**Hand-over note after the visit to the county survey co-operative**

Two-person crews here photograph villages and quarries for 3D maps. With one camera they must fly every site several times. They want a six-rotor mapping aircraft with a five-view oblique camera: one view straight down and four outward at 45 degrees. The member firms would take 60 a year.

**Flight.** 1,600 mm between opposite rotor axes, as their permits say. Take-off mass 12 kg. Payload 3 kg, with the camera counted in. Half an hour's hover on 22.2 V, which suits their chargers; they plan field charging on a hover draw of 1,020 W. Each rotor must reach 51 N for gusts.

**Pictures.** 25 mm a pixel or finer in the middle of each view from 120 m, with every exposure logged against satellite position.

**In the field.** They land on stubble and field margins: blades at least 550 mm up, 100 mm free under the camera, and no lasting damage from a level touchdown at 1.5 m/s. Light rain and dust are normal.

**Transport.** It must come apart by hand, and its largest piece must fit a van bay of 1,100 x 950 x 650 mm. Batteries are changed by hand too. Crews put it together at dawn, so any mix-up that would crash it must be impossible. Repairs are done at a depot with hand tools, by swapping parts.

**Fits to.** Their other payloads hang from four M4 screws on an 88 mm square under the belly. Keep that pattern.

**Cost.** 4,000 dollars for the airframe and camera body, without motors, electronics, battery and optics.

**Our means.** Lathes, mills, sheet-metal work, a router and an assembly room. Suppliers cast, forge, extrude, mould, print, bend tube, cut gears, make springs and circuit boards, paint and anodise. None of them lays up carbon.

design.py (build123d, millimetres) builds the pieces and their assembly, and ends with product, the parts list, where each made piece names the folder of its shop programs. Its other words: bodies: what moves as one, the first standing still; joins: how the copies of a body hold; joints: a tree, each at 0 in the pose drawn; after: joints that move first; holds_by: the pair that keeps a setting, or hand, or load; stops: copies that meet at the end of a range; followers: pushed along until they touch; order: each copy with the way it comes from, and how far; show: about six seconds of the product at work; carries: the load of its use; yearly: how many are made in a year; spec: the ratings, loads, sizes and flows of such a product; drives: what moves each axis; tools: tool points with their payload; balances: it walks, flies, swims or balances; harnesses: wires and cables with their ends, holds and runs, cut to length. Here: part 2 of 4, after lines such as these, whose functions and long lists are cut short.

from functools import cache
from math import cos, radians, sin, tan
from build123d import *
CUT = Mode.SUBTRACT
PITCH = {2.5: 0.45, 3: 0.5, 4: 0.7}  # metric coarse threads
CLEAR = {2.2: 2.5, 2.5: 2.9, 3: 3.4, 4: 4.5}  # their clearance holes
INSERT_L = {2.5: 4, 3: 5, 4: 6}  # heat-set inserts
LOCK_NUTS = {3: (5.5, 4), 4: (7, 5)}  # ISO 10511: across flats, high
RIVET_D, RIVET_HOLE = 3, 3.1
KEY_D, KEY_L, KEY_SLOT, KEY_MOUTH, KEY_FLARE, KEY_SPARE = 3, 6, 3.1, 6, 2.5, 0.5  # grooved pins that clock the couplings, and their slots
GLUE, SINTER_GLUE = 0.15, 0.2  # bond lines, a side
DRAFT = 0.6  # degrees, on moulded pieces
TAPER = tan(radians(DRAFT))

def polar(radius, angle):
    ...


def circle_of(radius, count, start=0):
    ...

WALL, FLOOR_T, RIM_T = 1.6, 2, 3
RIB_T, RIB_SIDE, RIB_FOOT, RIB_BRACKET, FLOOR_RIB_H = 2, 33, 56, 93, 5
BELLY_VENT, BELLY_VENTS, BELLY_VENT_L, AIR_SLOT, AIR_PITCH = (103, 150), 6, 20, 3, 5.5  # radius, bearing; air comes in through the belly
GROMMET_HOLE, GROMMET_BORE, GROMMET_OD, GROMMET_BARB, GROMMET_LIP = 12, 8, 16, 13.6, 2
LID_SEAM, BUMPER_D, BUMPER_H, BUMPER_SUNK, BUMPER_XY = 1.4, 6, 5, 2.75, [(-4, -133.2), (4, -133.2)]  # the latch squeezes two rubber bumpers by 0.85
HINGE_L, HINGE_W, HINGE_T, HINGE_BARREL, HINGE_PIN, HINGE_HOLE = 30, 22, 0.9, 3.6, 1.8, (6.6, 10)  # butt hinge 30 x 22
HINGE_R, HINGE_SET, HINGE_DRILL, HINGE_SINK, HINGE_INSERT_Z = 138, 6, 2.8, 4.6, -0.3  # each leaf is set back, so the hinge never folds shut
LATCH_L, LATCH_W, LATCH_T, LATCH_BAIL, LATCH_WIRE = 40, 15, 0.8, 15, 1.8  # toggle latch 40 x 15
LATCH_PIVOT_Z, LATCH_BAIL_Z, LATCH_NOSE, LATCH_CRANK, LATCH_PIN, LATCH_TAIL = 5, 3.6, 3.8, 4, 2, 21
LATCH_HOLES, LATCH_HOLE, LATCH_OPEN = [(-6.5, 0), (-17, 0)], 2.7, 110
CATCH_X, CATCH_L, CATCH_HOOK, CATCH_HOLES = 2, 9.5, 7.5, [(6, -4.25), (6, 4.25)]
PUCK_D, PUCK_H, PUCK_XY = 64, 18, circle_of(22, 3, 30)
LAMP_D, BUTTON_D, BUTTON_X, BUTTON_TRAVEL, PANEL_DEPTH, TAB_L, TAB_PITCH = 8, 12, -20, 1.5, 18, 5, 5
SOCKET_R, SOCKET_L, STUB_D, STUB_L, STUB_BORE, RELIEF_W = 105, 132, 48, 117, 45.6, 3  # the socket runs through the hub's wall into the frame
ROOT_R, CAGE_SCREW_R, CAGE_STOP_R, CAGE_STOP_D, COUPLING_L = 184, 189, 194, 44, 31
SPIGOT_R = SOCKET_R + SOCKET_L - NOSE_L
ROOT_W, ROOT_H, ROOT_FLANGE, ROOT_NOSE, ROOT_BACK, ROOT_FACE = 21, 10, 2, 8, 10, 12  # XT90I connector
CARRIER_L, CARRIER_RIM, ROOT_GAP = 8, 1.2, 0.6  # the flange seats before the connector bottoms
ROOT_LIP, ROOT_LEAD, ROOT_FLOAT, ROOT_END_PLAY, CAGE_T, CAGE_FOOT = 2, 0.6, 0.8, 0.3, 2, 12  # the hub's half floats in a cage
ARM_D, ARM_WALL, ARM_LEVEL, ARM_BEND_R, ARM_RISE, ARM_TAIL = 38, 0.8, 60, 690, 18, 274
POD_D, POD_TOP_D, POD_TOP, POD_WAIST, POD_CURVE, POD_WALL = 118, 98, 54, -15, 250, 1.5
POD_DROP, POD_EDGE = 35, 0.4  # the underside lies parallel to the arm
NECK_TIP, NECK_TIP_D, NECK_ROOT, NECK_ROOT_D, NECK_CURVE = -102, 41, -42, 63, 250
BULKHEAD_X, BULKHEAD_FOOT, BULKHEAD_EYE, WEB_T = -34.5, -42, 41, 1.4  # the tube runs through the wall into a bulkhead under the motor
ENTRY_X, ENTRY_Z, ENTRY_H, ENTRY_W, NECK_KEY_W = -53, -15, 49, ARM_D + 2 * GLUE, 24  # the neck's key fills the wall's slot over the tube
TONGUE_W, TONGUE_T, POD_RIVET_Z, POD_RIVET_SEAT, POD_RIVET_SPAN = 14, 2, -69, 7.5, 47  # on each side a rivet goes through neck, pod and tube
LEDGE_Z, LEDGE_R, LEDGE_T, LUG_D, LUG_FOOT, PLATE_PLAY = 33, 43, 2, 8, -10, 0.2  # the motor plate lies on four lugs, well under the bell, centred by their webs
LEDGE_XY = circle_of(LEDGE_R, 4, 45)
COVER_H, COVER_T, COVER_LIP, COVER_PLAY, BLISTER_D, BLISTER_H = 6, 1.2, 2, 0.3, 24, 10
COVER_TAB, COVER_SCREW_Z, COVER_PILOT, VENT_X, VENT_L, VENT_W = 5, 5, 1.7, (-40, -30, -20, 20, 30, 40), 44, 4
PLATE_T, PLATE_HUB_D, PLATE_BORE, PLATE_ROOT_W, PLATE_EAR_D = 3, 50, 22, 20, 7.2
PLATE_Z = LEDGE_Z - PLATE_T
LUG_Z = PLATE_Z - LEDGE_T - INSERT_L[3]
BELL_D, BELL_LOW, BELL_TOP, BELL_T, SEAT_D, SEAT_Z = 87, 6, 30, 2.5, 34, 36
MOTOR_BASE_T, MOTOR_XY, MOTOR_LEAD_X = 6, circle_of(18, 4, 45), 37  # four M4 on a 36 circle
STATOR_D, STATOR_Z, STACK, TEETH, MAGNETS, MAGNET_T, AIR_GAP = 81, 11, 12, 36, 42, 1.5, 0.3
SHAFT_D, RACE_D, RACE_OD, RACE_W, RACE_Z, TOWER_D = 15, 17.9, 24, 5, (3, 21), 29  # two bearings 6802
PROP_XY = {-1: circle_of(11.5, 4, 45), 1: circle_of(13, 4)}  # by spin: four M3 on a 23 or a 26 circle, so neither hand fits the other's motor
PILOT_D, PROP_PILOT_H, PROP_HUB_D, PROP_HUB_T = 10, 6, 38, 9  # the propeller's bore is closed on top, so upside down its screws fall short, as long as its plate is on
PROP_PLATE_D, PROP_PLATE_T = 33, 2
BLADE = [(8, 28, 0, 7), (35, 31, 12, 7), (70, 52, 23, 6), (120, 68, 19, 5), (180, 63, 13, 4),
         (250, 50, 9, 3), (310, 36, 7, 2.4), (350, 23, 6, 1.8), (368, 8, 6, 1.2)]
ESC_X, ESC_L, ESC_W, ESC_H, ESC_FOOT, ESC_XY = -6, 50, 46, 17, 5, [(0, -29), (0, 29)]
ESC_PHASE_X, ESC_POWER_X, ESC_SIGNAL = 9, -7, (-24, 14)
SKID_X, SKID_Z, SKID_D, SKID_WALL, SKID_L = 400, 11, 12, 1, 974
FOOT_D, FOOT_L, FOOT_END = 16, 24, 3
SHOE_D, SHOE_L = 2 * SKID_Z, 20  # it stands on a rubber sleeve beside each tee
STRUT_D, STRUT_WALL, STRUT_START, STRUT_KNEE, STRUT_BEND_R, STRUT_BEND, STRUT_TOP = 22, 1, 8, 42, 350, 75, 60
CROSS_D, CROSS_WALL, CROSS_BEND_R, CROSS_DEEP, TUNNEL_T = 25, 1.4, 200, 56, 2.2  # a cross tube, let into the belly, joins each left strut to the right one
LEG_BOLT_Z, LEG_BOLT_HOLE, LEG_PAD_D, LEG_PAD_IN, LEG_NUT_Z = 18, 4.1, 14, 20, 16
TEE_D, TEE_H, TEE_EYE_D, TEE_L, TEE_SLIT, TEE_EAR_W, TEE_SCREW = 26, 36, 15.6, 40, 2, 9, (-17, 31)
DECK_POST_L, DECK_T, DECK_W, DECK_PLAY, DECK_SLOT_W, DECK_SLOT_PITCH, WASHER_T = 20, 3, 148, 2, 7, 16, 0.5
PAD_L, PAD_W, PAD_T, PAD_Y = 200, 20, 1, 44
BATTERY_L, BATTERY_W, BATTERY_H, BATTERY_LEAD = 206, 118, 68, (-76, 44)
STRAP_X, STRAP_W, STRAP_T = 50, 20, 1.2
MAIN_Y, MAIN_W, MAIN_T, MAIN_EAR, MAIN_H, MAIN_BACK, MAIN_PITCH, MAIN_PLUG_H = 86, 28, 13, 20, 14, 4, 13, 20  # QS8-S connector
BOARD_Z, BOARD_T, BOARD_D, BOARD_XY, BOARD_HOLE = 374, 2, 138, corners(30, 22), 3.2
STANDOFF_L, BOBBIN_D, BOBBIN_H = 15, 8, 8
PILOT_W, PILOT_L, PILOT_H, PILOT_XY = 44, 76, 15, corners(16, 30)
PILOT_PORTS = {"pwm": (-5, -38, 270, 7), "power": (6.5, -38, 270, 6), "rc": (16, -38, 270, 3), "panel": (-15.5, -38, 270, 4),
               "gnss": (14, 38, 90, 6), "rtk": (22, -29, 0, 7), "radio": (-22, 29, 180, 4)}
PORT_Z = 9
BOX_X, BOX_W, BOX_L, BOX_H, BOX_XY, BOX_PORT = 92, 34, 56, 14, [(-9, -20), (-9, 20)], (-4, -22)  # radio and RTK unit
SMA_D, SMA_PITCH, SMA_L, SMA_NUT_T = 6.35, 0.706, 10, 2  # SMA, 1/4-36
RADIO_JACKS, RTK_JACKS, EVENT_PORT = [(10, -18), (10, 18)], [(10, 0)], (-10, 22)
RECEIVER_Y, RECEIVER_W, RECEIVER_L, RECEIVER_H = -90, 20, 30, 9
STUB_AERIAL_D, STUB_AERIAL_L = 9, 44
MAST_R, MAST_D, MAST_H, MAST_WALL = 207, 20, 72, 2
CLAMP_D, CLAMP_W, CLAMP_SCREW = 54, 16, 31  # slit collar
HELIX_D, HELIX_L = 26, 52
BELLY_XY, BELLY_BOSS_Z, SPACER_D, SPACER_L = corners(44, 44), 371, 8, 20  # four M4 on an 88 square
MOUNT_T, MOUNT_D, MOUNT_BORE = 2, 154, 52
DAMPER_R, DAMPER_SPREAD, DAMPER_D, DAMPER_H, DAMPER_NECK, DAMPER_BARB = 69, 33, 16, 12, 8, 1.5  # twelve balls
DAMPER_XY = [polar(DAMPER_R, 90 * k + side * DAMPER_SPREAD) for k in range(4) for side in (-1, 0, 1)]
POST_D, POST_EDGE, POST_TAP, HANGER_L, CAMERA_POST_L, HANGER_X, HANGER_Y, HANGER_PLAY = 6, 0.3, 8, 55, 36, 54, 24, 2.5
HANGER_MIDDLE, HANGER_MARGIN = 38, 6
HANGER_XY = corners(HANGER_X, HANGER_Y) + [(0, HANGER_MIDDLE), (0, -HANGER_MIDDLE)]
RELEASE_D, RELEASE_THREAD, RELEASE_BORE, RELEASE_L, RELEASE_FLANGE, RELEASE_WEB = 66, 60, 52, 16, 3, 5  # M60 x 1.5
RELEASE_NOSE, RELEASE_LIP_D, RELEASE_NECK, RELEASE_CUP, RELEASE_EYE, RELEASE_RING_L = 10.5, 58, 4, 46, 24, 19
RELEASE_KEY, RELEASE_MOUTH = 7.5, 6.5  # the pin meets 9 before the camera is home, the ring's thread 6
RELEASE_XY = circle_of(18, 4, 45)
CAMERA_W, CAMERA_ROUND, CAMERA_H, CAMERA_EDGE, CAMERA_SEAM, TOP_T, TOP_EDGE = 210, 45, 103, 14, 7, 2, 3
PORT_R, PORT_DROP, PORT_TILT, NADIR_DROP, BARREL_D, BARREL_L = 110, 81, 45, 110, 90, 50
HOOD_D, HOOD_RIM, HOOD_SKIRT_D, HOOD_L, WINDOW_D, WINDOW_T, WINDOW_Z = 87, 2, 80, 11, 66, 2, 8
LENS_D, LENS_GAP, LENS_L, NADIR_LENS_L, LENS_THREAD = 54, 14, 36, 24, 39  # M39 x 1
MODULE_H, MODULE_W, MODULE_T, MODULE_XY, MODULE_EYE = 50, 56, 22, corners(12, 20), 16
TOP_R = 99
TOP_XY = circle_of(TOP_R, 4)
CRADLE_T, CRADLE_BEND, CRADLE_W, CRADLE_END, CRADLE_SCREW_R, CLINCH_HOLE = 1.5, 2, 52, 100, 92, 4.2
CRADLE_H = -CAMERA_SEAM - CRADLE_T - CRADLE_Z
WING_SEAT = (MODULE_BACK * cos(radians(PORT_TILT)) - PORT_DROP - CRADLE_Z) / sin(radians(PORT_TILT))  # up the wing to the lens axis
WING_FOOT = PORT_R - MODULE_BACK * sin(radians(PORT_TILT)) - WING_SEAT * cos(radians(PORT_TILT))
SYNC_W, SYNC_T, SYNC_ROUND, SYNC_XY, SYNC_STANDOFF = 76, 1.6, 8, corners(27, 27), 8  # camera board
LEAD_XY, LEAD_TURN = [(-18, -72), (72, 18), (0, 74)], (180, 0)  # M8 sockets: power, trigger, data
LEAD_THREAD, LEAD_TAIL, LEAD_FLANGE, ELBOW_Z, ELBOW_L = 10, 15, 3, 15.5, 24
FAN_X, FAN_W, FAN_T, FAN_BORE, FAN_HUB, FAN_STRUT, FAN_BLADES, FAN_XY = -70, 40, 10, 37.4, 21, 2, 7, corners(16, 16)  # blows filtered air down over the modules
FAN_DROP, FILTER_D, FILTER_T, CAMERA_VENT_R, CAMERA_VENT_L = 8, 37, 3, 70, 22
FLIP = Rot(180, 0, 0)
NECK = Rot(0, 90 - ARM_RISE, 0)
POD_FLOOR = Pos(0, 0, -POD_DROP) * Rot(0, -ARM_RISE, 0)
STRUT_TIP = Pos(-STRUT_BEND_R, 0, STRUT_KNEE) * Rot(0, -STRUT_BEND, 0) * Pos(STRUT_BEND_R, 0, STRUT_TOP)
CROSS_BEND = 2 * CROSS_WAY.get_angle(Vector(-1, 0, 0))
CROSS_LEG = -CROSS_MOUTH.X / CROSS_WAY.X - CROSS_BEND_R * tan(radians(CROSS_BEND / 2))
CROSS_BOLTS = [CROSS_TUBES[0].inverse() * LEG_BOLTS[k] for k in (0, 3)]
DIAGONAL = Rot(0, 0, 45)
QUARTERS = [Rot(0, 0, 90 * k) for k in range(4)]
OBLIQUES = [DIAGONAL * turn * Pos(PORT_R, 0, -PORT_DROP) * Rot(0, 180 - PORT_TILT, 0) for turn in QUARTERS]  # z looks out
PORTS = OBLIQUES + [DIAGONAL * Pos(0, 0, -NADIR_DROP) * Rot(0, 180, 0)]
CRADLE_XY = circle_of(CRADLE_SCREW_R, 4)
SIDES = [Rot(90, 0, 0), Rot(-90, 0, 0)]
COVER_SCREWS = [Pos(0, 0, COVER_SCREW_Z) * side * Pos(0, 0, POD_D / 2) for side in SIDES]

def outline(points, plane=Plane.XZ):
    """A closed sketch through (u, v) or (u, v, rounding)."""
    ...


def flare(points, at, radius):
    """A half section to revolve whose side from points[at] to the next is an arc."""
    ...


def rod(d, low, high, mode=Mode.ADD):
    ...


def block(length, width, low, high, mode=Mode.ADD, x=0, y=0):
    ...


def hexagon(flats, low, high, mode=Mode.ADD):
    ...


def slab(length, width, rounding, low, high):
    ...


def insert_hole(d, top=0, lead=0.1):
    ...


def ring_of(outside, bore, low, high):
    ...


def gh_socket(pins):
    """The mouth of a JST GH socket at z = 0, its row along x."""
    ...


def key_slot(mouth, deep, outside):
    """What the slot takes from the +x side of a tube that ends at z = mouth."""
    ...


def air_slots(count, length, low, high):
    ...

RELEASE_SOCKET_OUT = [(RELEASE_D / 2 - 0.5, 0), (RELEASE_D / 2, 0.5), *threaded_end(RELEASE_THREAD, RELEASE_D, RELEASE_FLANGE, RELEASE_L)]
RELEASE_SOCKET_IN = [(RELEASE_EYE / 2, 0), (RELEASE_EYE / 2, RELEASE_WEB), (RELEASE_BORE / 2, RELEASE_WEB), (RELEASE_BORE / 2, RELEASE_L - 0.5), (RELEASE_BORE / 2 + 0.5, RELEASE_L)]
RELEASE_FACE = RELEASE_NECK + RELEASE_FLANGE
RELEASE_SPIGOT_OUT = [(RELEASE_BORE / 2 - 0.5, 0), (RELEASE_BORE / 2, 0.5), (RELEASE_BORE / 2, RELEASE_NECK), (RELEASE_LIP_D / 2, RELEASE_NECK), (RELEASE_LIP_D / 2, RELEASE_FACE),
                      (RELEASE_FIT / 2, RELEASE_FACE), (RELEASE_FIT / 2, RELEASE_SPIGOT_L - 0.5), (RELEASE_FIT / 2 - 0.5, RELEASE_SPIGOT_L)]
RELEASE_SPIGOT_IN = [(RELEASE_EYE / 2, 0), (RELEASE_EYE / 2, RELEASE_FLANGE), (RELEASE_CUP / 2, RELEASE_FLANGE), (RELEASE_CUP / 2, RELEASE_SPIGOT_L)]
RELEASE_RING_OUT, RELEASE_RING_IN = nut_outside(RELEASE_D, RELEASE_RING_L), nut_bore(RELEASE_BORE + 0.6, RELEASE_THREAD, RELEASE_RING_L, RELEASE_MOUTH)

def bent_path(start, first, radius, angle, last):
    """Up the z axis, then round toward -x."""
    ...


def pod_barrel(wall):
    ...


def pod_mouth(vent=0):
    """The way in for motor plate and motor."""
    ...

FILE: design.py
def pod_room():
    """The inside of the barrel, less bulkhead and lugs."""
    with BuildPart() as web:
        with BuildSketch(Plane.XY.offset(LUG_FOOT)):
            with Locations((POD_D / 2, 0)):
                Rectangle(POD_D - 2 * (LEDGE_R + 3.2), WEB_T)
        extrude(amount=POD_TOP - LUG_FOOT, taper=-DRAFT)
        extrude(outline([(0, LUG_FOOT), (POD_D / 2, LUG_FOOT), (LEDGE_R + 3.2, LUG_Z), (0, LUG_Z)]), amount=LUG_D, both=True, mode=CUT)
    with BuildPart() as lug:
        with Locations((LEDGE_R, 0, LUG_Z)):
            Cone(LUG_D / 2, LUG_D / 2 + 0.2, PLATE_Z - LUG_Z, align=(Align.CENTER, Align.CENTER, Align.MIN))
            rod(CLEAR[3], 0, PLATE_Z - LUG_Z, CUT)
            rod(4, 0, INSERT_L[3], CUT)  # the thrust pulls the insert onto a shoulder
    with BuildPart() as room:
        add(pod_barrel(POD_WALL))
        rod(POD_D, POD_TOP - 3, POD_TOP, CUT)  # bead round the mouth
        foot, head = WEB_T / 2, WEB_T / 2 + (POD_TOP - BULKHEAD_FOOT) * TAPER
        extrude(outline([(BULKHEAD_X - foot, BULKHEAD_FOOT), (BULKHEAD_X + foot, BULKHEAD_FOOT), (BULKHEAD_X + head, POD_TOP), (BULKHEAD_X - head, POD_TOP)]),
                amount=POD_D / 2, both=True, mode=CUT)
        with PolarLocations(0, 4, 45):
            add(lug.part, mode=CUT)
        with Locations(DIAGONAL, DIAGONAL.inverse()):
            add(web.part, mode=CUT)
    return room.part


def entry_slot(x, z, height, play=0):
    with BuildPart() as slot:
        with BuildSketch(Plane.YZ.offset(x)):
            with Locations((0, z)):
                SlotOverall(height - 2 * play, ENTRY_W - 2 * play, rotation=90)
        extrude(amount=-POD_D)
    return slot.part


def tube_entry():
    """Between the tongues, through the wall and through the bulkhead."""
    with BuildPart() as entry:
        with BuildSketch(Plane.YZ.offset(ENTRY_X)):
            with Locations((0, ENTRY_Z)):
                Rectangle(ENTRY_W, ENTRY_H + 2)
        extrude(amount=-POD_D, taper=-DRAFT)
        add(pod_barrel(0), mode=CUT)
        add([entry_slot(ENTRY_X, ENTRY_Z, ENTRY_H), entry_slot(BULKHEAD_X + 3, BULKHEAD_X * tan(radians(ARM_RISE)), BULKHEAD_EYE)])
    return entry.part


def tongues(play=0):
    """Both, and what lies between them; along the neck."""
    with BuildPart() as pair:
        with BuildSketch(Plane.XZ):
            with Locations((0, (POD_RIVET_Z + NECK_ROOT) / 2)):
                SlotCenterToCenter(NECK_ROOT - POD_RIVET_Z, TONGUE_W + 2 * play, rotation=90)
        extrude(amount=ENTRY_W / 2 + TONGUE_T + play, both=True)
    return pair.part


def make_motor_pod():
    with BuildPart() as pod:
        add(pod_barrel(0))
        split(bisect_by=Plane(POD_FLOOR))
        add(NECK * tongues())
        add([pod_room(), pod_mouth(), tube_entry()], mode=CUT)
        chamfer(pod.faces().filter_by(Plane(POD_FLOOR)).sort_by(SortBy.AREA)[-1].edges(), POD_EDGE)
        with Locations(NECK * Pos(0, 0, POD_RIVET_Z) * SIDES[0]):
            rod(RIVET_HOLE, -ARM_D, ARM_D, CUT)
        with Locations(POD_FLOOR), Locations(*COVER_SCREWS):
            rod(CLEAR[2.2], -2 * POD_WALL, 1, CUT)
    return pod.part


def make_pod_neck():
    bore = ARM_D / 2 + GLUE
    with BuildPart() as key:
        add(entry_slot(ENTRY_X, ENTRY_Z, ENTRY_H, GLUE))
        block(2 * POD_D, NECK_KEY_W, ENTRY_Z, POD_TOP, Mode.INTERSECT)
    with BuildPart() as neck:
        revolve(flare([(bore, NECK_TIP + 1), (bore + 0.3, NECK_TIP), (NECK_TIP_D / 2, NECK_TIP), (NECK_ROOT_D / 2, NECK_ROOT), (bore, NECK_ROOT)], 2, NECK_CURVE), Axis.Z)
        add([NECK.inverse() * (pod_barrel(-0.1) - key.part), tongues(0.1)], mode=CUT)
        with Locations((0, 0, POD_RIVET_Z)), Locations(*SIDES):
            rod(RIVET_HOLE, 0, ARM_D, CUT)
            rod(POD_RIVET_SEAT, POD_RIVET_SPAN / 2, ARM_D, CUT)
    return neck.part


def oval(inset, low, high, rounding=0):
    """A plug with the slanted section of the pod's barrel."""
    with BuildPart() as plug:
        with BuildSketch(Plane.XY.offset(low)):
            Ellipse(POD_D / 2 / cos(radians(ARM_RISE)) - 1.4 * inset, POD_D / 2 - inset)
        extrude(amount=high - low)
        if rounding:
            fillet(plug.faces().sort_by(Axis.Z)[0].edges(), rounding)
    return plug.part


def make_pod_cover():
    with BuildPart() as cover:
        add(oval(0, -COVER_H, 0, COVER_H - 0.5))
        add(oval(POD_WALL + COVER_PLAY, 0, COVER_LIP))
        add(oval(POD_WALL + COVER_PLAY + 1, COVER_T - COVER_H, COVER_LIP, 3), mode=CUT)
        for wall, mode in ((0, Mode.ADD), (COVER_T, CUT)):
            radius, floor = BLISTER_D / 2 - wall, wall - COVER_H
            revolve(outline([(0, floor), (radius, floor), (radius - 2, floor - BLISTER_H, 4 - wall), (0, floor - BLISTER_H)]), Axis.Z, mode=mode)
        with GridLocations(1, POD_D - 2 * POD_WALL - COVER_TAB - 0.1, 1, 2):  # screw tabs
            block(7, COVER_TAB, -COVER_H / 2, COVER_SCREW_Z + 3.5)
        with BuildSketch():
            with Locations(*[(x, 0) for x in VENT_X]):
                SlotOverall(VENT_L, VENT_W, rotation=90)
            Circle(1.5)  # drain
        extrude(amount=-COVER_H - BLISTER_H, mode=CUT)
        with Locations(*COVER_SCREWS):
            rod(COVER_PILOT, -2 * COVER_TAB, 0, CUT)
    return cover.part


def make_motor_plate():
    with BuildPart() as plate:
        with BuildSketch(mode=Mode.PRIVATE) as spoke:
            x, y = polar(PLATE_EAR_D / 2, 81.6)
            with BuildLine():
                Polyline((LEDGE_R + x, y), (0, PLATE_ROOT_W / 2), (0, -PLATE_ROOT_W / 2), (LEDGE_R + x, -y))
                ThreePointArc((LEDGE_R + x, -y), (LEDGE_R + PLATE_EAR_D / 2, 0), (LEDGE_R + x, y))
            make_face()
        with BuildSketch() as plan:
            Circle(PLATE_HUB_D / 2)
            with PolarLocations(0, 4, 45):
                add(spoke.sketch)
            SlotCenterToCenter(2 * ESC_XY[1][1], 12, rotation=90)
            fillet(plan.vertices().filter_by(lambda v: abs(Vector(v).length - PLATE_HUB_D / 2) < 0.01 and abs(v.Y) > 1), 3)
            Circle(PLATE_BORE / 2, mode=CUT)
            for places, d in ((MOTOR_XY, CLEAR[4]), (LEDGE_XY, CLEAR[3]), (ESC_XY, 3)):
                with Locations(*places):
                    Circle(d / 2, mode=CUT)
        extrude(amount=PLATE_T)
    return plate.part


def make_propeller_plate():
    with BuildPart() as plate:
        rod(PROP_PLATE_D, 0, PROP_PLATE_T)
        rod(PILOT_D, 0, PROP_PLATE_T, CUT)
        with Locations(*PROP_XY[-1], *PROP_XY[1]):  # one plate serves both hands
            rod(CLEAR[3], 0, PROP_PLATE_T, CUT)
    return plate.part


# Legs
def make_cross_tube():
    with BuildPart() as tube:
        with BuildSketch():
            Circle(CROSS_D / 2)
            Circle(CROSS_D / 2 - CROSS_WALL, mode=CUT)
        sweep(path=bent_path(0, CROSS_LEG, CROSS_BEND_R, CROSS_BEND, CROSS_LEG))
        with Locations(*CROSS_BOLTS):
            rod(LEG_BOLT_HOLE, -CROSS_D, CROSS_D, CUT)
    return tube.part


def make_strut():
    with BuildPart() as strut:
        with BuildSketch(Plane.XY.offset(STRUT_START)):
            Circle(STRUT_D / 2)
            Circle(STRUT_D / 2 - STRUT_WALL, mode=CUT)
        sweep(path=bent_path(STRUT_START, STRUT_KNEE, STRUT_BEND_R, STRUT_BEND, STRUT_TOP))
        with Locations(STRUT_TIP * Pos(0, 0, -LEG_BOLT_Z) * Rot(0, 90, 0)):
            rod(LEG_BOLT_HOLE, -STRUT_D, STRUT_D, CUT)
    return strut.part


def make_strut_plug():
    with BuildPart() as plug:  # keeps the bolt from crushing the tube
        rod(STRUT_D - 2 * (STRUT_WALL + SINTER_GLUE), -LEG_BOLT_Z - 7, 0)
        chamfer(plug.edges().sort_by(Axis.Z)[0], 1)
        with Locations(Pos(0, 0, -LEG_BOLT_Z) * Rot(0, 90, 0)):
            rod(CLEAR[4], -STRUT_D, STRUT_D, CUT)
    return plug.part


def make_skid_tee():
    ear_x, ear_z = TEE_SCREW
    with BuildPart() as tee:
        revolve(outline([(0, 0), (TEE_EYE_D / 2 - 1, 0), (TEE_D / 2, STRUT_START - 1, 3), (TEE_D / 2, TEE_H), (0, TEE_H)]), Axis.Z)
        with Locations(SIDES[0]):
            rod(TEE_EYE_D, -TEE_L / 2, TEE_L / 2)
        extrude(outline([(0, ear_z - 5), (0, TEE_H), (ear_x - 4, TEE_H, 3), (ear_x - 4, ear_z - 5, 3)]), amount=TEE_EAR_W / 2, both=True)
        revolve(outline([(0, STRUT_START), (STRUT_D / 2 + 0.05, STRUT_START), (STRUT_D / 2 + 0.05, TEE_H - 0.6), (STRUT_D / 2 + 0.6, TEE_H), (0, TEE_H)]), Axis.Z, mode=CUT)
        with Locations(SIDES[0]):
            rod(SKID_D + 2 * GLUE, -TEE_L, TEE_L, CUT)
        block(TEE_D, TEE_SLIT, STRUT_START + 4, TEE_H, CUT, x=-TEE_D / 2)
        with Locations(Pos(ear_x, 0, ear_z) * SIDES[0]):
            rod(CLEAR[3], -TEE_EAR_W, TEE_EAR_W, CUT)
    return tee.part


def make_skid():
    with BuildPart() as skid:
        rod(SKID_D, -SKID_L / 2, SKID_L / 2)
        rod(SKID_D - 2 * SKID_WALL, -SKID_L / 2, SKID_L / 2, CUT)
    return skid.part


# Mast for the survey antenna
def make_antenna_mast():
    foot = CLAMP_D / 2
    with BuildPart() as mast:
        with Locations(Rot(0, 90, 0)):
            rod(CLAMP_D, -CLAMP_W / 2, CLAMP_W / 2)
        extrude(outline([(-5, 0), (5, 0), (5, -CLAMP_SCREW - 4.5, 4), (-5, -CLAMP_SCREW - 4.5, 4)]), amount=TEE_EAR_W / 2, both=True)
        revolve(outline([(0, foot - 2.5), (CLAMP_W / 2 - 0.5, foot - 2.5), (CLAMP_W / 2 - 0.5, foot + 0.5), (MAST_D / 2, foot + 4), (MAST_D / 2, MAST_H), (0, MAST_H)]), Axis.Z)
        with Locations(Rot(0, 90, 0)):
            rod(STUB_D + 0.2, -CLAMP_W, CLAMP_W, CUT)
        block(CLAMP_W, TEE_SLIT, -CLAMP_D, 0, CUT)
        with Locations(Pos(0, 0, -CLAMP_SCREW) * SIDES[0]):
            rod(CLEAR[3], -TEE_EAR_W, TEE_EAR_W, CUT)
        rod(MAST_D - 2 * MAST_WALL, foot + 5, MAST_H - MAST_WALL, CUT)
        rod(SMA_D + 0.35, MAST_H - MAST_WALL, MAST_H, CUT)
        with BuildSketch(Plane.XZ):  # the jack goes in and its cable leaves on the nose side
            with Locations((0, foot + 21)):
                RectangleRounded(10.5, 30, 3)
        extrude(amount=-MAST_D, mode=CUT)
    return mast.part


# Camera mount
def make_belly_plate():
    with BuildPart() as plate:
        with BuildSketch():
            Circle(MOUNT_D / 2)
            for places, d in (([(0, 0)], MOUNT_BORE), (BELLY_XY, CLEAR[4]), (DAMPER_XY, DAMPER_NECK), (HANGER_XY, POST_D + 2 * HANGER_PLAY)):
                with Locations(*places):
                    Circle(d / 2, mode=CUT)
        extrude(amount=MOUNT_T)
    return plate.part


def make_floating_plate():
    with BuildPart() as plate:
        with BuildSketch():
            Circle(MOUNT_D / 2)
            for places, d in (([(0, 0)], MOUNT_BORE), (BELLY_XY, SPACER_D + 2 * HANGER_PLAY), (DAMPER_XY, DAMPER_NECK), (HANGER_XY, CLEAR[3])):
                with Locations(*places):
                    Circle(d / 2, mode=CUT)
        extrude(amount=MOUNT_T)
    return plate.part


def make_hanger_plate():
    with BuildPart() as plate:
        with BuildSketch() as plan:
            Circle(HANGER_MIDDLE + HANGER_MARGIN)
            Rectangle(2 * (HANGER_X + HANGER_MARGIN), 2 * (HANGER_Y + HANGER_MARGIN))
            fillet(plan.vertices(), 5)
            with GridLocations(88, 1, 2, 1):
                RectangleRounded(18, 30, 6, mode=CUT)
            for places, d in (([(0, 0)], RELEASE_EYE), (HANGER_XY + RELEASE_XY, CLEAR[3])):
                with Locations(*places):
                    Circle(d / 2, mode=CUT)
        extrude(amount=MOUNT_T)
    return plate.part


def post(length):
    with BuildPart() as pillar:
        rod(POST_D, 0, length)
        chamfer(pillar.edges().filter_by(GeomType.CIRCLE), POST_EDGE)
        rod(3, 0, POST_TAP, CUT)
        rod(3, length - POST_TAP, length, CUT)
        rod(3 - PITCH[3], 0, POST_TAP + 2, CUT)
        rod(3 - PITCH[3], length - POST_TAP - 2, length, CUT)
    return pillar.part


def make_hanger_post():
    return post(HANGER_L)


def make_camera_post():
    return post(CAMERA_POST_L)


def make_release_socket():
    with BuildPart() as socket:
        revolve(outline(RELEASE_SOCKET_OUT + RELEASE_SOCKET_IN[::-1]), Axis.Z)
        add(QUARTERS[2] * key_slot(RELEASE_L, RELEASE_KEY, RELEASE_THREAD), mode=CUT)
        with Locations(*RELEASE_XY):
            rod(3, 0, RELEASE_WEB, CUT)
    return socket.part


def make_release_spigot():
    with BuildPart() as spigot:
        revolve(outline(RELEASE_SPIGOT_OUT + RELEASE_SPIGOT_IN[::-1]), Axis.Z)
        with Locations(Pos(0, 0, RELEASE_FACE + RELEASE_KEY) * Rot(0, -90, 0)):
            rod(KEY_D, 0, RELEASE_D, CUT)
        with Locations(*RELEASE_XY):
            rod(CLEAR[3], 0, RELEASE_FLANGE, CUT)
    return spigot.part


def make_release_ring():
    with BuildPart() as ring:  # knurled outside
        revolve(outline(RELEASE_RING_OUT + RELEASE_RING_IN[::-1]), Axis.Z)
    return ring.part


# Camera
def camera_body(wall):
    with BuildPart() as body:
        slab(CAMERA_W - 2 * wall, CAMERA_W - 2 * wall, CAMERA_ROUND - wall, wall - CAMERA_H, -CAMERA_SEAM)
        fillet(body.edges().group_by(Axis.Z)[0], CAMERA_EDGE - wall)
        with Locations(*OBLIQUES):
            block(2 * CAMERA_W, 2 * CAMERA_W, -HOOD_RIM - 3 - wall, CAMERA_H, CUT)
        with Locations(*PORTS):
            rod(BARREL_D - 2 * wall, -BARREL_L, -HOOD_RIM - 2 * wall)
    return body.part


def make_camera_housing():
    outlet = air_slots(4, CAMERA_VENT_L, -CAMERA_H - 1, 2 * WALL - CAMERA_H)
    with BuildPart() as housing:
        add(camera_body(0))
        add(camera_body(WALL), mode=CUT)
        with Locations(*PORTS):
            rod(HOOD_SKIRT_D + 2 * SINTER_GLUE, -HOOD_L, 0, CUT)
        with Locations((0, 0, -CAMERA_SEAM)), PolarLocations(TOP_R, 4):
            rod(8, -10, 0)
            block(5, 8, -10, 0, x=2.5)
            insert_hole(3)
        with PolarLocations(CAMERA_VENT_R, 4):
            add(outlet, mode=CUT)
    return housing.part


def make_camera_cover():
    inner = CAMERA_W - 2 * WALL - 0.8
    with BuildPart() as room:
        slab(inner - 2.4, inner - 2.4, CAMERA_ROUND - 3, -CAMERA_SEAM - 3, -TOP_T)
        with Locations(DIAGONAL, DIAGONAL * QUARTERS[1]), GridLocations(1, 10, 1, 2):  # ribs from the posts to the cradle
            block(2 * CRADLE_SCREW_R, RIB_T, -CAMERA_SEAM, 0, CUT)
        with Locations(DIAGONAL), Locations(*CRADLE_XY):
            rod(14, -CAMERA_SEAM, 0, CUT)
        with Locations(*TOP_XY):
            rod(9, -CAMERA_SEAM, 0, CUT)
        rod(RELEASE_CUP, -2 * TOP_T, 0, CUT)
        block(FAN_W + 1, FAN_W + 1, -FAN_DROP, 0, CUT, x=FAN_X)
    with BuildPart() as cover:
        slab(CAMERA_W, CAMERA_W, CAMERA_ROUND, -CAMERA_SEAM, 0)
        fillet(cover.edges().group_by(Axis.Z)[-1], TOP_EDGE)
        slab(inner, inner, CAMERA_ROUND - WALL, -CAMERA_SEAM - 2, -CAMERA_SEAM)  # lip that centres it
        add(room.part, mode=CUT)
        with PolarLocations(TOP_R, 4):
            block(12, 9, -CAMERA_SEAM - 3, -CAMERA_SEAM, CUT)
        with Locations(*TOP_XY, *RELEASE_XY, *circle_of(CRADLE_SCREW_R, 4, 45)):
            rod(CLEAR[3], -CAMERA_SEAM, 0, CUT)
        with Locations(*LEAD_XY):
            rod(LEAD_THREAD + 0.2, -TOP_T, 0, CUT)
        with Locations((FAN_X, 0)):
            rod(FAN_BORE, -FAN_DROP, -TOP_T, CUT)
            with Locations(*FAN_XY), Locations(FLIP):
                insert_hole(3, FAN_DROP)
        with BuildSketch(Plane((FAN_X, 0, 0))):  # grille
            with GridLocations(AIR_PITCH, 1, 6, 1):
                Rectangle(AIR_PITCH - WALL, FAN_BORE)
            Circle(FILTER_D / 2 - 2, mode=Mode.INTERSECT)
        extrude(amount=-TOP_T, mode=CUT)
    return cover.part


def make_fan_filter():
    with BuildPart() as pad:
        rod(FILTER_D, 0, FILTER_T)
    return pad.part


CRADLE_WEB = WING_FOOT - 3  # the flat middle ends short of the bends


def make_camera_cradle():
    shift, knee = CRADLE_T * tan(radians(PORT_TILT / 2)), WING_FOOT + CRADLE_H / tan(radians(PORT_TILT))
    half = [(WING_FOOT, 0, CRADLE_BEND + CRADLE_T), (knee, CRADLE_H, CRADLE_BEND), (CRADLE_END, CRADLE_H), (CRADLE_END, CRADLE_H + CRADLE_T),
            (knee - shift, CRADLE_H + CRADLE_T, CRADLE_BEND + CRADLE_T), (WING_FOOT - shift, CRADLE_T, CRADLE_BEND)]
    section = half + [(-p[0], *p[1:]) for p in half[::-1]]
    seats = [turn * Pos(WING_FOOT, 0) * Rot(0, -PORT_TILT, 0) * Pos(WING_SEAT, 0) for turn in QUARTERS]
    with BuildPart() as cradle:
        for plane in (Plane.XZ, Plane.YZ):
            extrude(outline(section, plane), amount=CRADLE_W / 2, both=True)
        with BuildSketch() as web:
            Rectangle(2 * CRADLE_WEB, 2 * CRADLE_WEB)
            chamfer(web.vertices(), CRADLE_WEB - CRADLE_W / 2)
        extrude(amount=CRADLE_T)
        with Locations(Pos(), *seats):
            rod(MODULE_EYE, -1, CRADLE_T + 1, CUT)
            with Locations(*MODULE_XY):
                rod(CLEAR[2.5], -1, CRADLE_T + 1, CUT)
        with Locations(*SYNC_XY, *CRADLE_XY):
            rod(CLINCH_HOLE, 0, CRADLE_H + CRADLE_T, CUT)
    return cradle.part


def make_lens_hood():
    seat = WINDOW_D / 2 + 0.5
    with BuildPart() as hood:
        revolve(outline([(HOOD_SKIRT_D / 2 - 1, 0), (HOOD_D / 2, 0, 1), (HOOD_D / 2, -HOOD_RIM), (HOOD_SKIRT_D / 2, -HOOD_RIM), (HOOD_SKIRT_D / 2, -HOOD_RIM - 3.5),
                         (seat + 1.5, -WINDOW_Z), (seat + 1.5, -HOOD_L), (seat, -HOOD_L), (seat, -WINDOW_Z), (WINDOW_D / 2 - 3, -WINDOW_Z), (WINDOW_D / 2 - 3, 1 - WINDOW_Z)]), Axis.Z)
    return hood.part


def make_camera_board():
    with BuildPart() as board:
        slab(SYNC_W, SYNC_W, SYNC_ROUND, 0, SYNC_T)
        rod(MODULE_EYE, 0, SYNC_T, CUT)
        with Locations(*SYNC_XY):
            rod(BOARD_HOLE, 0, SYNC_T, CUT)
    return board.part


# Bought: the motor
def make_motor_base():
    with BuildPart() as base:
        rod(PLATE_HUB_D, 0, MOTOR_BASE_T)
        block(MOTOR_LEAD_X + 3, 14, 0, MOTOR_BASE_T - 1, x=(MOTOR_LEAD_X + 3) / 2)  # carries the three leads
        rod(TOWER_D, 0, RACE_Z[1] + RACE_W)
        rod(RACE_OD - 2, 0, BELL_TOP, CUT)
        rod(RACE_OD, 0, RACE_Z[0] + RACE_W, CUT)
        rod(RACE_OD, RACE_Z[1], BELL_TOP, CUT)
        with Locations(*MOTOR_XY):
            rod(4, 0, MOTOR_BASE_T, CUT)
    return base.part


def make_motor_stator():
    with BuildPart() as stator:
        with BuildSketch(Plane.XY.offset(STATOR_Z)):
            Circle(STATOR_D / 2)
            Circle(STATOR_D / 2 - 1, mode=CUT)
            with PolarLocations(STATOR_D / 2, TEETH, 180 / TEETH):
                Rectangle(4, 1.6, mode=CUT)
            with PolarLocations(STATOR_D / 2 - 5.5, TEETH):
                Rectangle(10, 2.2)
            Circle(STATOR_D / 2 - 9.5)
            Circle(STATOR_D / 2 - 13, mode=CUT)
            with PolarLocations(0, 3, 0, 180):
                Rectangle(STATOR_D - 23, 4)
            Circle(TOWER_D / 2 + 2)
            Circle(TOWER_D / 2, mode=CUT)
        extrude(amount=STACK)
    return stator.part


def make_motor_windings():
    with BuildPart() as coil:
        block(8, 5.2, STATOR_Z - 3, STATOR_Z + STACK + 3)
        block(8, 2.2, STATOR_Z, STATOR_Z + STACK, CUT)
    with BuildPart() as windings:
        rod(STATOR_D - 17, STATOR_Z - 4, STATOR_Z - 2)  # the links from coil to coil
        rod(STATOR_D - 21, STATOR_Z - 4, STATOR_Z - 2, CUT)
        with PolarLocations(STATOR_D / 2 - 5.3, TEETH):
            add(coil.part)
    return windings.part


YOKE_D = STATOR_D + 2 * (AIR_GAP + MAGNET_T)


def make_motor_bell(spin):
    with BuildPart() as bell:
        rod(BELL_D, BELL_LOW, BELL_TOP)
        chamfer(bell.edges().sort_by(Axis.Z)[-1], 1.5)
        rod(YOKE_D, BELL_LOW, BELL_TOP - BELL_T, CUT)
        with BuildSketch(Plane.XY.offset(BELL_TOP)):
            with PolarLocations((SEAT_D + STATOR_D) / 4, 6, 30):
                RectangleRounded(17, 18, 6)
        extrude(amount=-BELL_T, mode=CUT)
        rod(SEAT_D, BELL_TOP, SEAT_Z)
        rod(PILOT_D, SEAT_Z, SEAT_Z + PROP_PILOT_H)
        chamfer(bell.edges().sort_by(Axis.Z)[-1], 0.5)
        rod(RACE_D - 0.4, RACE_Z[1] + RACE_W, BELL_TOP)
        rod(SHAFT_D, 1, BELL_TOP)
        rod(SHAFT_D - 5, 1, BELL_TOP - BELL_T, CUT)
        add(make_motor_retainer(), mode=CUT)
        with Locations(*PROP_XY[spin]):
            rod(3, SEAT_Z - 7, SEAT_Z, CUT)
    return bell.part


def make_motor_magnets():
    with BuildPart() as magnets:
        with BuildSketch(Plane.XY.offset(STATOR_Z)):
            Circle(YOKE_D / 2)
            Circle(YOKE_D / 2 - MAGNET_T, mode=CUT)
            with PolarLocations(YOKE_D / 2 - MAGNET_T, MAGNETS):
                Rectangle(2 * MAGNET_T - 0.8, 1.2, mode=CUT)
        extrude(amount=STACK)
    return magnets.part


def make_motor_retainer():
    return ring_of(RACE_D, SHAFT_D - 0.8, RACE_Z[0] - 1, RACE_Z[0])


def make_motor_outer_race():
    return ring_of(RACE_OD, RACE_D + 0.1, 0, RACE_W)


def make_motor_inner_race():
    return ring_of(RACE_D, SHAFT_D, 0, RACE_W)


def make_speed_controller():
    with BuildPart() as case:
        block(ESC_L, ESC_W, -ESC_H, -3, x=ESC_X)
        fillet(case.edges().filter_by(Axis.Z), 4)
        with GridLocations(1, 2 * ESC_XY[1][1] - 3, 1, 2):  # feet that lead its heat into the motor plate
            block(12, 13, -ESC_FOOT, 0)
        with Locations(*ESC_XY):
            rod(CLEAR[3], -ESC_FOOT, 0, CUT)
        for x, width, pins, pitch in ((ESC_PHASE_X, 19.2, 3, 6), (ESC_POWER_X, 15.7, 2, 7.2)):  # MR60, XT60
            block(8.4, width, -ESC_H, 8.2 - ESC_H, CUT, x=x)
            with Locations((x, 0)), GridLocations(1, pitch, 1, pins):
                rod(3.5, 1 - ESC_H, 9 - ESC_H)
        with Locations(Pos(*ESC_SIGNAL, -ESC_H) * FLIP):
            gh_socket(2)
    return case.part


AEROFOIL = [(-0.55, 0.06), (-0.2, 0.42), (0.15, 0.55), (0.38, 0.36), (0.45, 0), (0.38, -0.28), (0.15, -0.42), (-0.2, -0.28), (-0.55, -0.06)]


def make_propeller(spin):
    with BuildPart() as blade:
        for radius, chord, angle, thick in BLADE:
            points = [Vector(spin * u * chord, v * thick).rotate(Axis.Z, spin * angle) for u, v in AEROFOIL]
            with BuildSketch(Plane((radius, 0, PROP_HUB_T / 2), x_dir=(0, 1, 0), z_dir=(1, 0, 0))):
                with BuildLine():
                    add(Edge.make_spline(points, parameters=list(range(len(points)))))
                    Line(points[-1], points[0])
                make_face()
        loft()
    with BuildPart() as propeller:
        rod(PROP_HUB_D, 0, PROP_HUB_T)
        with PolarLocations(0, 2):
            add(blade.part)
        rod(PILOT_D + 0.05, 0, PROP_PILOT_H + 0.5, CUT)
        with Locations(*PROP_XY[spin]):
            rod(3.2, 0, PROP_HUB_T, CUT)
    return propeller.part


# Bought: battery, connectors and avionics
def make_battery():
    with BuildPart() as pack:
        block(BATTERY_L, BATTERY_W, 0, BATTERY_H)
        fillet(pack.edges(), 4)
        block(20, 12, 18, 24, CUT, x=BATTERY_LEAD[0], y=BATTERY_W / 2)  # balance socket, JST XH 7
    return pack.part

def make_battery_strap():
    under = -PAD_T - DECK_T
    with BuildPart() as strap:
        for t, mode in ((STRAP_T, Mode.ADD), (0, CUT)):
            y = BATTERY_W / 2 + t
            extrude(outline([(-y, under - t), (y, under - t), (y, BATTERY_H + t, 4 + t), (-y, BATTERY_H + t, 4 + t)], Plane.YZ), amount=STRAP_W / 2, both=True, mode=mode)
        block(STRAP_W, 70, BATTERY_H + STRAP_T, BATTERY_H + 2 * STRAP_T)  # the end, turned back through its buckle
        block(STRAP_W + 6, 8, BATTERY_H + 0.5, BATTERY_H + 3 * STRAP_T, y=-38)
    return strap.part


def make_battery_socket():
    with BuildPart() as socket:
        slab(MAIN_W, MAIN_T, 3, -MAIN_BACK, MAIN_H)
        slab(2 * MAIN_EAR + 9, MAIN_T + 3, 4, 0, 3)
        with GridLocations(2 * MAIN_EAR, 1, 2, 1):
            rod(CLEAR[3], 0, 3, CUT)
        with GridLocations(MAIN_PITCH, 1, 2, 1):
            rod(8, 1, MAIN_H, CUT)
    return socket.part


def make_battery_plug():
    with BuildPart() as plug:
        slab(MAIN_W, MAIN_T, 3, 0, MAIN_PLUG_H)
        with GridLocations(MAIN_PITCH, 1, 2, 1):  # insulating sleeves round the live contacts
            rod(8, 2 - MAIN_H, 0)
        chamfer(plug.edges().group_by(Axis.Z)[0], 0.8)
    return plug.part


def make_root_socket():
    with BuildPart() as socket:
        slab(ROOT_W, ROOT_H, 1.5, -ROOT_BACK, ROOT_FACE)
        slab(ROOT_W + 2 * ROOT_LIP, ROOT_H + 2 * ROOT_LIP, 2, 0, ROOT_FLANGE)
        block(ROOT_W - 2.6, ROOT_H - 2.6, ROOT_FACE - ROOT_NOSE - 0.5, ROOT_FACE, CUT)
        chamfer(socket.faces().sort_by(Axis.Z)[-1].inner_wires()[0].edges(), ROOT_LEAD)
    return socket.part


def make_root_plug():
    face = ROOT_R + ROOT_FACE + ROOT_GAP - (SPIGOT_R - CARRIER_RIM)
    with BuildPart() as plug:
        slab(ROOT_W - 2.8, ROOT_H - 2.8, 1, face - ROOT_NOSE, face)
        chamfer(plug.edges().group_by(Axis.Z)[0], ROOT_LEAD)
        slab(ROOT_W, ROOT_H, 1.5, face, ROOT_BACK)
        slab(ROOT_W + 2 * ROOT_LIP, ROOT_H + 2 * ROOT_LIP, 2, -ROOT_FLANGE, 0)
    return plug.part


def pilot_port(name):
    x, y, facing, _ = PILOT_PORTS[name]
    return Pos(x, y, PORT_Z) * Rot(0, 0, facing + 90) * SIDES[0]


def make_flight_controller():
    with BuildPart() as case:
        slab(PILOT_W, PILOT_L, 2, 0, PILOT_H)
        chamfer(case.edges().group_by(Axis.Z)[-1], 1)
        for name, port in PILOT_PORTS.items():
            with Locations(pilot_port(name)):
                gh_socket(port[3])
        with Locations(*PILOT_XY):
            rod(2.5, 0, 5, CUT)
    return case.part


def radio_case(jacks, ports):
    with BuildPart() as case:
        slab(BOX_W, BOX_L, 2, 0, BOX_H)
        with GridLocations(4, 1, 7, 1):  # cooling ribs
            block(2, 34, BOX_H - 2, BOX_H, CUT)
        with Locations(*jacks):
            rod(SMA_D, -SMA_L, 0)
            rod(4.6, -SMA_L, 2 - SMA_L, CUT)
        with Locations(*BOX_XY):
            rod(3, 0, 5, CUT)
        for place, pins in ports:
            with Locations((*place, BOX_H)):
                gh_socket(pins)
    return case.part


def make_telemetry_radio():
    return radio_case(RADIO_JACKS, [(BOX_PORT, 4)])


def make_rtk_unit():
    return radio_case(RTK_JACKS, [(BOX_PORT, 7), (EVENT_PORT, 3)])


def make_receiver():
    with BuildPart() as case:
        slab(RECEIVER_L, RECEIVER_W, 2, 0, RECEIVER_H)
        with Locations((0, 0, RECEIVER_H)):
            gh_socket(3)
    return case.part


def make_gnss_puck():
    with BuildPart() as puck:
        revolve(outline([(0, 0), (PUCK_D / 2, 0, 1), (PUCK_D / 2, PUCK_H, 6), (0, PUCK_H)]), Axis.Z)
        with Locations(*PUCK_XY):
            rod(3, 0, 6, CUT)
        with Locations(FLIP):
            gh_socket(6)
    return puck.part


def make_stub_aerial():
    with BuildPart() as aerial:
        revolve(outline([(0, 0), (STUB_AERIAL_D / 2, 0), (STUB_AERIAL_D / 2, 14), (STUB_AERIAL_D / 2 - 0.8, STUB_AERIAL_L, 3), (0, STUB_AERIAL_L)]), Axis.Z)
        rod(SMA_D, 0, 5, CUT)
    return aerial.part


def make_survey_antenna():
    with BuildPart() as antenna:
        revolve(outline([(0, 0), (MAST_D / 2, 0), (HELIX_D / 2, 4), (HELIX_D / 2 - 1, HELIX_L, 6), (0, HELIX_L)]), Axis.Z)
        rod(11, 0, SMA_NUT_T + 1, CUT)
        rod(SMA_D, 0, SMA_L - MAST_WALL + 1, CUT)
    return antenna.part


def make_antenna_jack():
    with BuildPart() as jack:
        hexagon(8, -2, 0)
        rod(SMA_D, 0, SMA_L)
        rod(4, -8, -2)
    return jack.part


def make_status_lamp():
    with BuildPart() as lamp:
        revolve(outline([(0, -PANEL_DEPTH), (LAMP_D / 2, -PANEL_DEPTH), (LAMP_D / 2, 0), (LAMP_D / 2 + 1, 0), (LAMP_D / 2 + 1, 1), (3, 1.5), (3, 4, 2.4), (0, 4)]), Axis.Z)
    return lamp.part


def make_button_body():
    with BuildPart() as body:
        rod(BUTTON_D + 2, 0, 1.5)
        chamfer(body.edges().sort_by(Axis.Z)[-1], 0.8)
        rod(BUTTON_D, -12, 0)
        rod(BUTTON_D - 2, -PANEL_DEPTH, 0)
        with GridLocations(TAB_PITCH, 1, 2, 1):
            block(0.5, 2.2, -PANEL_DEPTH - TAB_L, -PANEL_DEPTH)
        rod(9.2, -1.1 - BUTTON_TRAVEL, 2, CUT)
    return body.part


def make_button_cap():
    with BuildPart() as cap:
        rod(9, -1, 1.8)
        fillet(cap.edges().sort_by(Axis.Z)[-1], 0.25)
    return cap.part


# Bought: in the camera
def make_camera_module():
    with BuildPart() as module:
        slab(MODULE_H, MODULE_W, 4, 0, MODULE_T)
        rod(LENS_THREAD, MODULE_T - 6, MODULE_T, CUT)
        block(15.6, 23.5, 8, MODULE_T, CUT)  # down to the sensor
        block(12, 3, 4, 5.4, CUT, y=MODULE_W / 2)  # memory card
        with Locations(*MODULE_XY):
            rod(2.5, 0, 6, CUT)
        with Locations(FLIP * QUARTERS[1]):
            gh_socket(6)
    return module.part


def make_lens(length):
    with BuildPart() as lens:
        revolve(flare([(0, -5), (LENS_THREAD / 2, -5), (LENS_THREAD / 2, 0), (LENS_D / 2 - 3, 0), (LENS_D / 2, 3), (LENS_D / 2, length),
                       (LENS_D / 2 - 3, length), (15, length - 5), (0, length - 2)], 7, -39), Axis.Z)
    return lens.part


def make_window():
    with BuildPart() as glass:
        rod(WINDOW_D, 0, WINDOW_T)
    return glass.part


def make_fan_frame():
    with BuildPart() as frame:
        slab(FAN_W, FAN_W, 3.4, 0, FAN_T)
        rod(FAN_BORE, 0, FAN_T, CUT)
        rod(FAN_HUB, 0, FAN_STRUT)
        with PolarLocations(FAN_W / 4, 3):
            block(FAN_BORE / 2, 3.8, 0, FAN_STRUT)
        with Locations(*FAN_XY):
            rod(3.5, 0, FAN_T, CUT)
    return frame.part


def make_fan_rotor():
    low, high = FAN_STRUT + 0.4, FAN_T - 0.5
    with BuildPart() as rotor:  # flat blades
        with PolarLocations(FAN_BORE / 2 - 5, FAN_BLADES), Locations(Pos(0, 0, (low + high) / 2) * Rot(40, 0, 0)):
            Box(10, 8.5, 0.8)
        rod(FAN_BORE - 1.2, low, high, Mode.INTERSECT)
        rod(FAN_HUB, low, high)
    return rotor.part


def make_lead_socket():
    with BuildPart() as socket:
        rod(13, 0, LEAD_FLANGE)
        chamfer(socket.edges().sort_by(Axis.Z)[-1], 0.4)
        rod(LEAD_THREAD, 3 - LEAD_TAIL, 0)
        rod(8, -4, LEAD_FLANGE, CUT)
        rod(5.4, -LEAD_TAIL, LEAD_FLANGE - 0.5)
    return socket.part


def make_lead_plug():
    with BuildPart() as plug:
        rod(12.5, 7.6, ELBOW_Z + 6.5)
        fillet(plug.edges().sort_by(Axis.Z)[-1], 0.9)
        rod(6.5, -3, 8)
        rod(5.6, -3, 3.5, CUT)
        with Locations(Pos(0, 0, ELBOW_Z) * Rot(0, 90, 0)):
            rod(10.5, 0, ELBOW_L - 8)
            rod(8, 0, ELBOW_L)
    return plug.part


def make_lead_plug_ring():
    with BuildPart() as ring:
        rod(8, -3.5, LEAD_FLANGE)
        rod(10, LEAD_FLANGE, 7.5)
        rod(6.6, -3.5, 7.5, CUT)
    return ring.part


def make_socket_cap():
    with BuildPart() as cap:
        rod(11, LEAD_FLANGE, LEAD_FLANGE + 5)
        chamfer(cap.edges().sort_by(Axis.Z)[-1], 0.8)
        rod(8, -2, LEAD_FLANGE)
        rod(5.8, -2, LEAD_FLANGE, CUT)
    return cap.part


# Bought: hinge and latch
def hinge_leaf(way, knuckles):
    inner = HINGE_BARREL / 2 + 0.2
    with BuildPart() as leaf:
        block(HINGE_W / 2 - inner, HINGE_L, 0, HINGE_T, x=way * (HINGE_W / 2 + inner) / 2)
        for y, length in knuckles:
            block(inner + 0.2, length, 0, HINGE_T, x=way * (inner + 0.2) / 2, y=y)
            with Locations(Pos(0, y, HINGE_BARREL / 2) * SIDES[0]):
                rod(HINGE_BARREL, -length / 2, length / 2)
        with Locations((way * HINGE_HOLE[0], 0, HINGE_T)), GridLocations(1, 2 * HINGE_HOLE[1], 1, 2):
            CounterSinkHole(HINGE_DRILL / 2, HINGE_SINK / 2, counter_sink_angle=90)
    return leaf.part


def make_hinge_fixed_leaf():
    with BuildPart() as leaf:
        add(hinge_leaf(-1, [(side * HINGE_L / 3, HINGE_L / 3) for side in (-1, 1)]))
        with Locations(Pos(0, 0, HINGE_BARREL / 2) * SIDES[0]):
            rod(HINGE_PIN, -HINGE_L / 2, HINGE_L / 2)
    return leaf.part


def make_hinge_moving_leaf():
    with BuildPart() as leaf:
        add(hinge_leaf(1, [(0, HINGE_L / 3 - 0.2)]))
        with Locations(Pos(0, 0, HINGE_BARREL / 2) * SIDES[0]):
            rod(HINGE_PIN + 0.04, -HINGE_L / 2, HINGE_L / 2, CUT)
    return leaf.part


LEVER_W = LATCH_W - 2 * LATCH_WIRE - 2
LEVER_PIVOT, BAIL_PIVOT = Pos(0, 0, LATCH_PIVOT_Z) * SIDES[0], Pos(-LATCH_CRANK, 0, LATCH_BAIL_Z) * SIDES[0]


def make_latch_base():
    wide, ear = LEVER_W - 2 * LATCH_T - 0.3, LATCH_NOSE - LATCH_T - 0.3
    with BuildPart() as base:
        block(LATCH_TAIL + ear, wide, 0, LATCH_T, x=(ear - LATCH_TAIL) / 2)
        fillet(base.edges().filter_by(Axis.Z).group_by(Axis.X)[0], wide / 3)
        block(2 * ear, wide, 0, LATCH_PIVOT_Z)
        with Locations(LEVER_PIVOT):
            rod(2 * ear, -wide / 2, wide / 2)
        block(3 * ear, wide - 2 * LATCH_T, LATCH_T, 2 * LATCH_PIVOT_Z, CUT)
        with Locations(LEVER_PIVOT):
            rod(LATCH_PIN, -LEVER_W / 2 - 0.7, LEVER_W / 2 + 0.7)
            with Locations(Pos(), FLIP):
                rod(1.6 * LATCH_PIN, LEVER_W / 2 + 0.1, LEVER_W / 2 + 0.7)
        with Locations(*LATCH_HOLES):
            rod(LATCH_HOLE, 0, LATCH_T, CUT)
    return base.part


def make_latch_lever():
    top, tail = LATCH_PIVOT_Z + LATCH_NOSE, LATCH_BAIL - LATCH_L
    with BuildPart() as lever:
        with BuildSketch(Plane.XZ):
            for x, z, radius in ((0, LATCH_PIVOT_Z, LATCH_NOSE), (-LATCH_CRANK, LATCH_BAIL_Z, LATCH_WIRE / 2 + LATCH_T), (0.72 * tail, top - LATCH_T, LATCH_T)):
                with Locations((x, z)):
                    Circle(radius)
            make_hull()
        extrude(amount=LEVER_W / 2, both=True)
        block(2 * LATCH_L, LEVER_W - 2 * LATCH_T, 0, top - LATCH_T, CUT)
        block(LATCH_L, LEVER_W - 2 * LATCH_T, 0, top + 1, CUT, x=LATCH_L / 2)
        extrude(outline([(0.7 * tail, top - LATCH_T), (0.85 * tail, top - LATCH_T), (tail, top + LATCH_T), (tail, top + 2 * LATCH_T), (0.85 * tail, top), (0.7 * tail, top)]),
                amount=LEVER_W / 2, both=True)
        for pivot, d in ((LEVER_PIVOT, LATCH_PIN), (BAIL_PIVOT, LATCH_WIRE)):
            with Locations(pivot):
                rod(d + 0.1, -LEVER_W, LEVER_W, CUT)
        with Locations(*LATCH_HOLES):  # let the screws and the key through
            rod(5, LATCH_PIVOT_Z, top, CUT)
    return lever.part


def make_latch_bail():
    y, back, front = (LATCH_W - LATCH_WIRE) / 2, -LATCH_CRANK - LATCH_WIRE / 2, LATCH_BAIL - LATCH_WIRE / 2
    with BuildPart() as bail:
        with BuildLine():
            path = FilletPolyline(*[(*p, LATCH_BAIL_Z) for p in ((back, -y), (front, -y), (front, y), (back, y))], radius=1.3 * LATCH_WIRE)
        with BuildSketch(Plane((back, -y, LATCH_BAIL_Z), x_dir=(0, 1, 0), z_dir=(1, 0, 0))):
            Circle(LATCH_WIRE / 2)
        sweep(path=path)
        with Locations(BAIL_PIVOT, BAIL_PIVOT * FLIP):
            rod(LATCH_WIRE - 0.05, LEVER_W / 2 - LATCH_T, y)
    return bail.part


def make_catch_plate():
    curl = LATCH_BAIL_Z + 0.75 * LATCH_WIRE
    with BuildPart() as plate:
        block(CATCH_L - 0.2, LATCH_W, 0, LATCH_T, x=CATCH_L / 2 + 0.1)
        fillet(plate.edges().filter_by(Axis.Z), 1.5 * LATCH_T)
        with BuildSketch(Plane.XZ):
            with BuildLine():
                Polyline((-LATCH_T, curl), (-LATCH_T, LATCH_T), (0, 0), (1, 0), (1, LATCH_T), (0, LATCH_T), (0, curl))
                CenterArc((LATCH_WIRE, curl), LATCH_WIRE, 90, 90)
                CenterArc((LATCH_WIRE, curl), LATCH_WIRE + LATCH_T, 90, 90)
                Line((LATCH_WIRE, curl + LATCH_WIRE), (LATCH_WIRE, curl + LATCH_WIRE + LATCH_T))
            make_face()
        extrude(amount=CATCH_HOOK / 2, both=True)
        with Locations(*CATCH_HOLES):
            rod(LATCH_HOLE, 0, LATCH_T, CUT)
    return plate.part


# Bought: rubber parts and fasteners
def make_damper():
    with BuildPart() as damper:
        revolve(outline([(0, 0), (DAMPER_D / 2, 0, 2.5), (DAMPER_D / 2, DAMPER_H, 2.5), (0, DAMPER_H)]), Axis.Z)
        rod(DAMPER_NECK, -MOUNT_T, DAMPER_H + MOUNT_T)
        with Locations(Pos(0, 0, DAMPER_H + MOUNT_T), Pos(0, 0, -MOUNT_T) * FLIP):  # the upper barbs are also the soft stop against the belly
            Cone(DAMPER_NECK / 2 + DAMPER_BARB, DAMPER_NECK / 2 - 0.5, 2 * DAMPER_BARB, align=(Align.CENTER, Align.CENTER, Align.MIN))
        rod(DAMPER_NECK / 2, -DAMPER_H, 2 * DAMPER_H, CUT)
    return damper.part


def make_bobbin():
    with BuildPart() as bobbin:
        rod(BOBBIN_D, 0, BOBBIN_H)
        rod(3, -5, 0)
        rod(3, BOBBIN_H - 4, BOBBIN_H, CUT)
    return bobbin.part


def make_grommet():
    bore, waist, low = GROMMET_BORE / 2, GROMMET_HOLE / 2, -FLOOR_T - GROMMET_LIP
    with BuildPart() as grommet:
        revolve(outline([(bore, low), (GROMMET_OD / 2, low, 1.5), (GROMMET_OD / 2, -FLOOR_T), (waist, -FLOOR_T), (waist, 0), (GROMMET_BARB / 2, 0),
                         (waist - 0.5, 2 * GROMMET_LIP), (bore, 2 * GROMMET_LIP)]), Axis.Z)
    return grommet.part


def make_skid_foot():
    with BuildPart() as foot:
        revolve(outline([(0, 0), (SKID_D / 2 - 0.1, 0), (SKID_D / 2 - 0.1, FOOT_END - FOOT_L), (FOOT_D / 2, FOOT_END - FOOT_L, 1), (FOOT_D / 2, FOOT_END, 3), (0, FOOT_END)]), Axis.Z)
    return foot.part


def make_skid_sleeve():
    with BuildPart() as sleeve:
        revolve(outline([(SKID_D / 2 - 0.1, 0), (SHOE_D / 2, 0, 2), (SHOE_D / 2, SHOE_L, 2), (SKID_D / 2 - 0.1, SHOE_L)]), Axis.Z)
    return sleeve.part


def make_lid_bumper():
    with BuildPart() as bumper:
        Cone(BUMPER_D / 2 - 0.5, BUMPER_D / 2, BUMPER_H, align=(Align.CENTER, Align.CENTER, Align.MAX))
    return bumper.part


def make_o_ring(bore, cord):
    with BuildPart() as ring:
        Torus((bore + cord) / 2, cord / 2)
    return ring.part


BUTTON_HEADS = {2.5: (4.7, 1.4, 1.5), 3: (5.7, 1.65, 2), 4: (7.6, 2.2, 2.5)}  # ISO 7380: across, high, key


def make_screw(d, length):
    head, high, key = BUTTON_HEADS[d]
    with BuildPart() as screw:
        revolve(flare([(0, -length), (0.38 * d, -length), (d / 2, 0.12 * d - length), (d / 2, 0), (head / 2, 0), (head / 2, 0.15 * high), (0.21 * head, high), (0, high)], 5, -0.55 * head), Axis.Z)
        hexagon(key, 0.35 * high, high, CUT)
    return screw.part


def make_hinge_screw():
    with BuildPart() as screw:
        revolve(outline([(0, -5), (1, -5), (1.25, -4.75), (1.25, 1.25 - HINGE_SINK / 2), (HINGE_SINK / 2, 0), (0, 0)]), Axis.Z)
        with Locations(*QUARTERS[:2]):
            block(2.2, 0.5, -0.9, 0, CUT)
    return screw.part


def make_tapping_screw():
    with BuildPart() as screw:
        revolve(outline([(0, -6.5), (0.2, -6.5), (1.1, -4.74), (1.1, 0), (2.1, 0), (2.1, 1.06), (1.4, 1.83), (0, 1.83)]), Axis.Z)
        with Locations(*QUARTERS[:2]):
            block(2.2, 0.5, 0.85, 2, CUT)
    return screw.part


def make_thumb_screw():
    with BuildPart() as screw:
        with BuildSketch(Plane.XY.offset(5)):
            Circle(6)
            with PolarLocations(6, 34):
                Rectangle(0.6, 0.6, rotation=45, mode=CUT)
        extrude(amount=2.5)
        rod(6, 0, 5)
        rod(3, -10, 0)
        chamfer(screw.edges().sort_by(Axis.Z)[0], 0.3)
    return screw.part


def make_lock_nut(d):
    flats, high = LOCK_NUTS[d]
    with BuildPart() as nut:
        revolve(outline([(d / 2, 0), (flats / 2, 0), (0.582 * flats, 0.085 * high), (0.582 * flats, 0.515 * high), (0.473 * flats, 0.6 * high), (0.4 * flats, high), (d / 2, high)]), Axis.Z)
        hexagon(flats, 0, high, Mode.INTERSECT)
    return nut.part
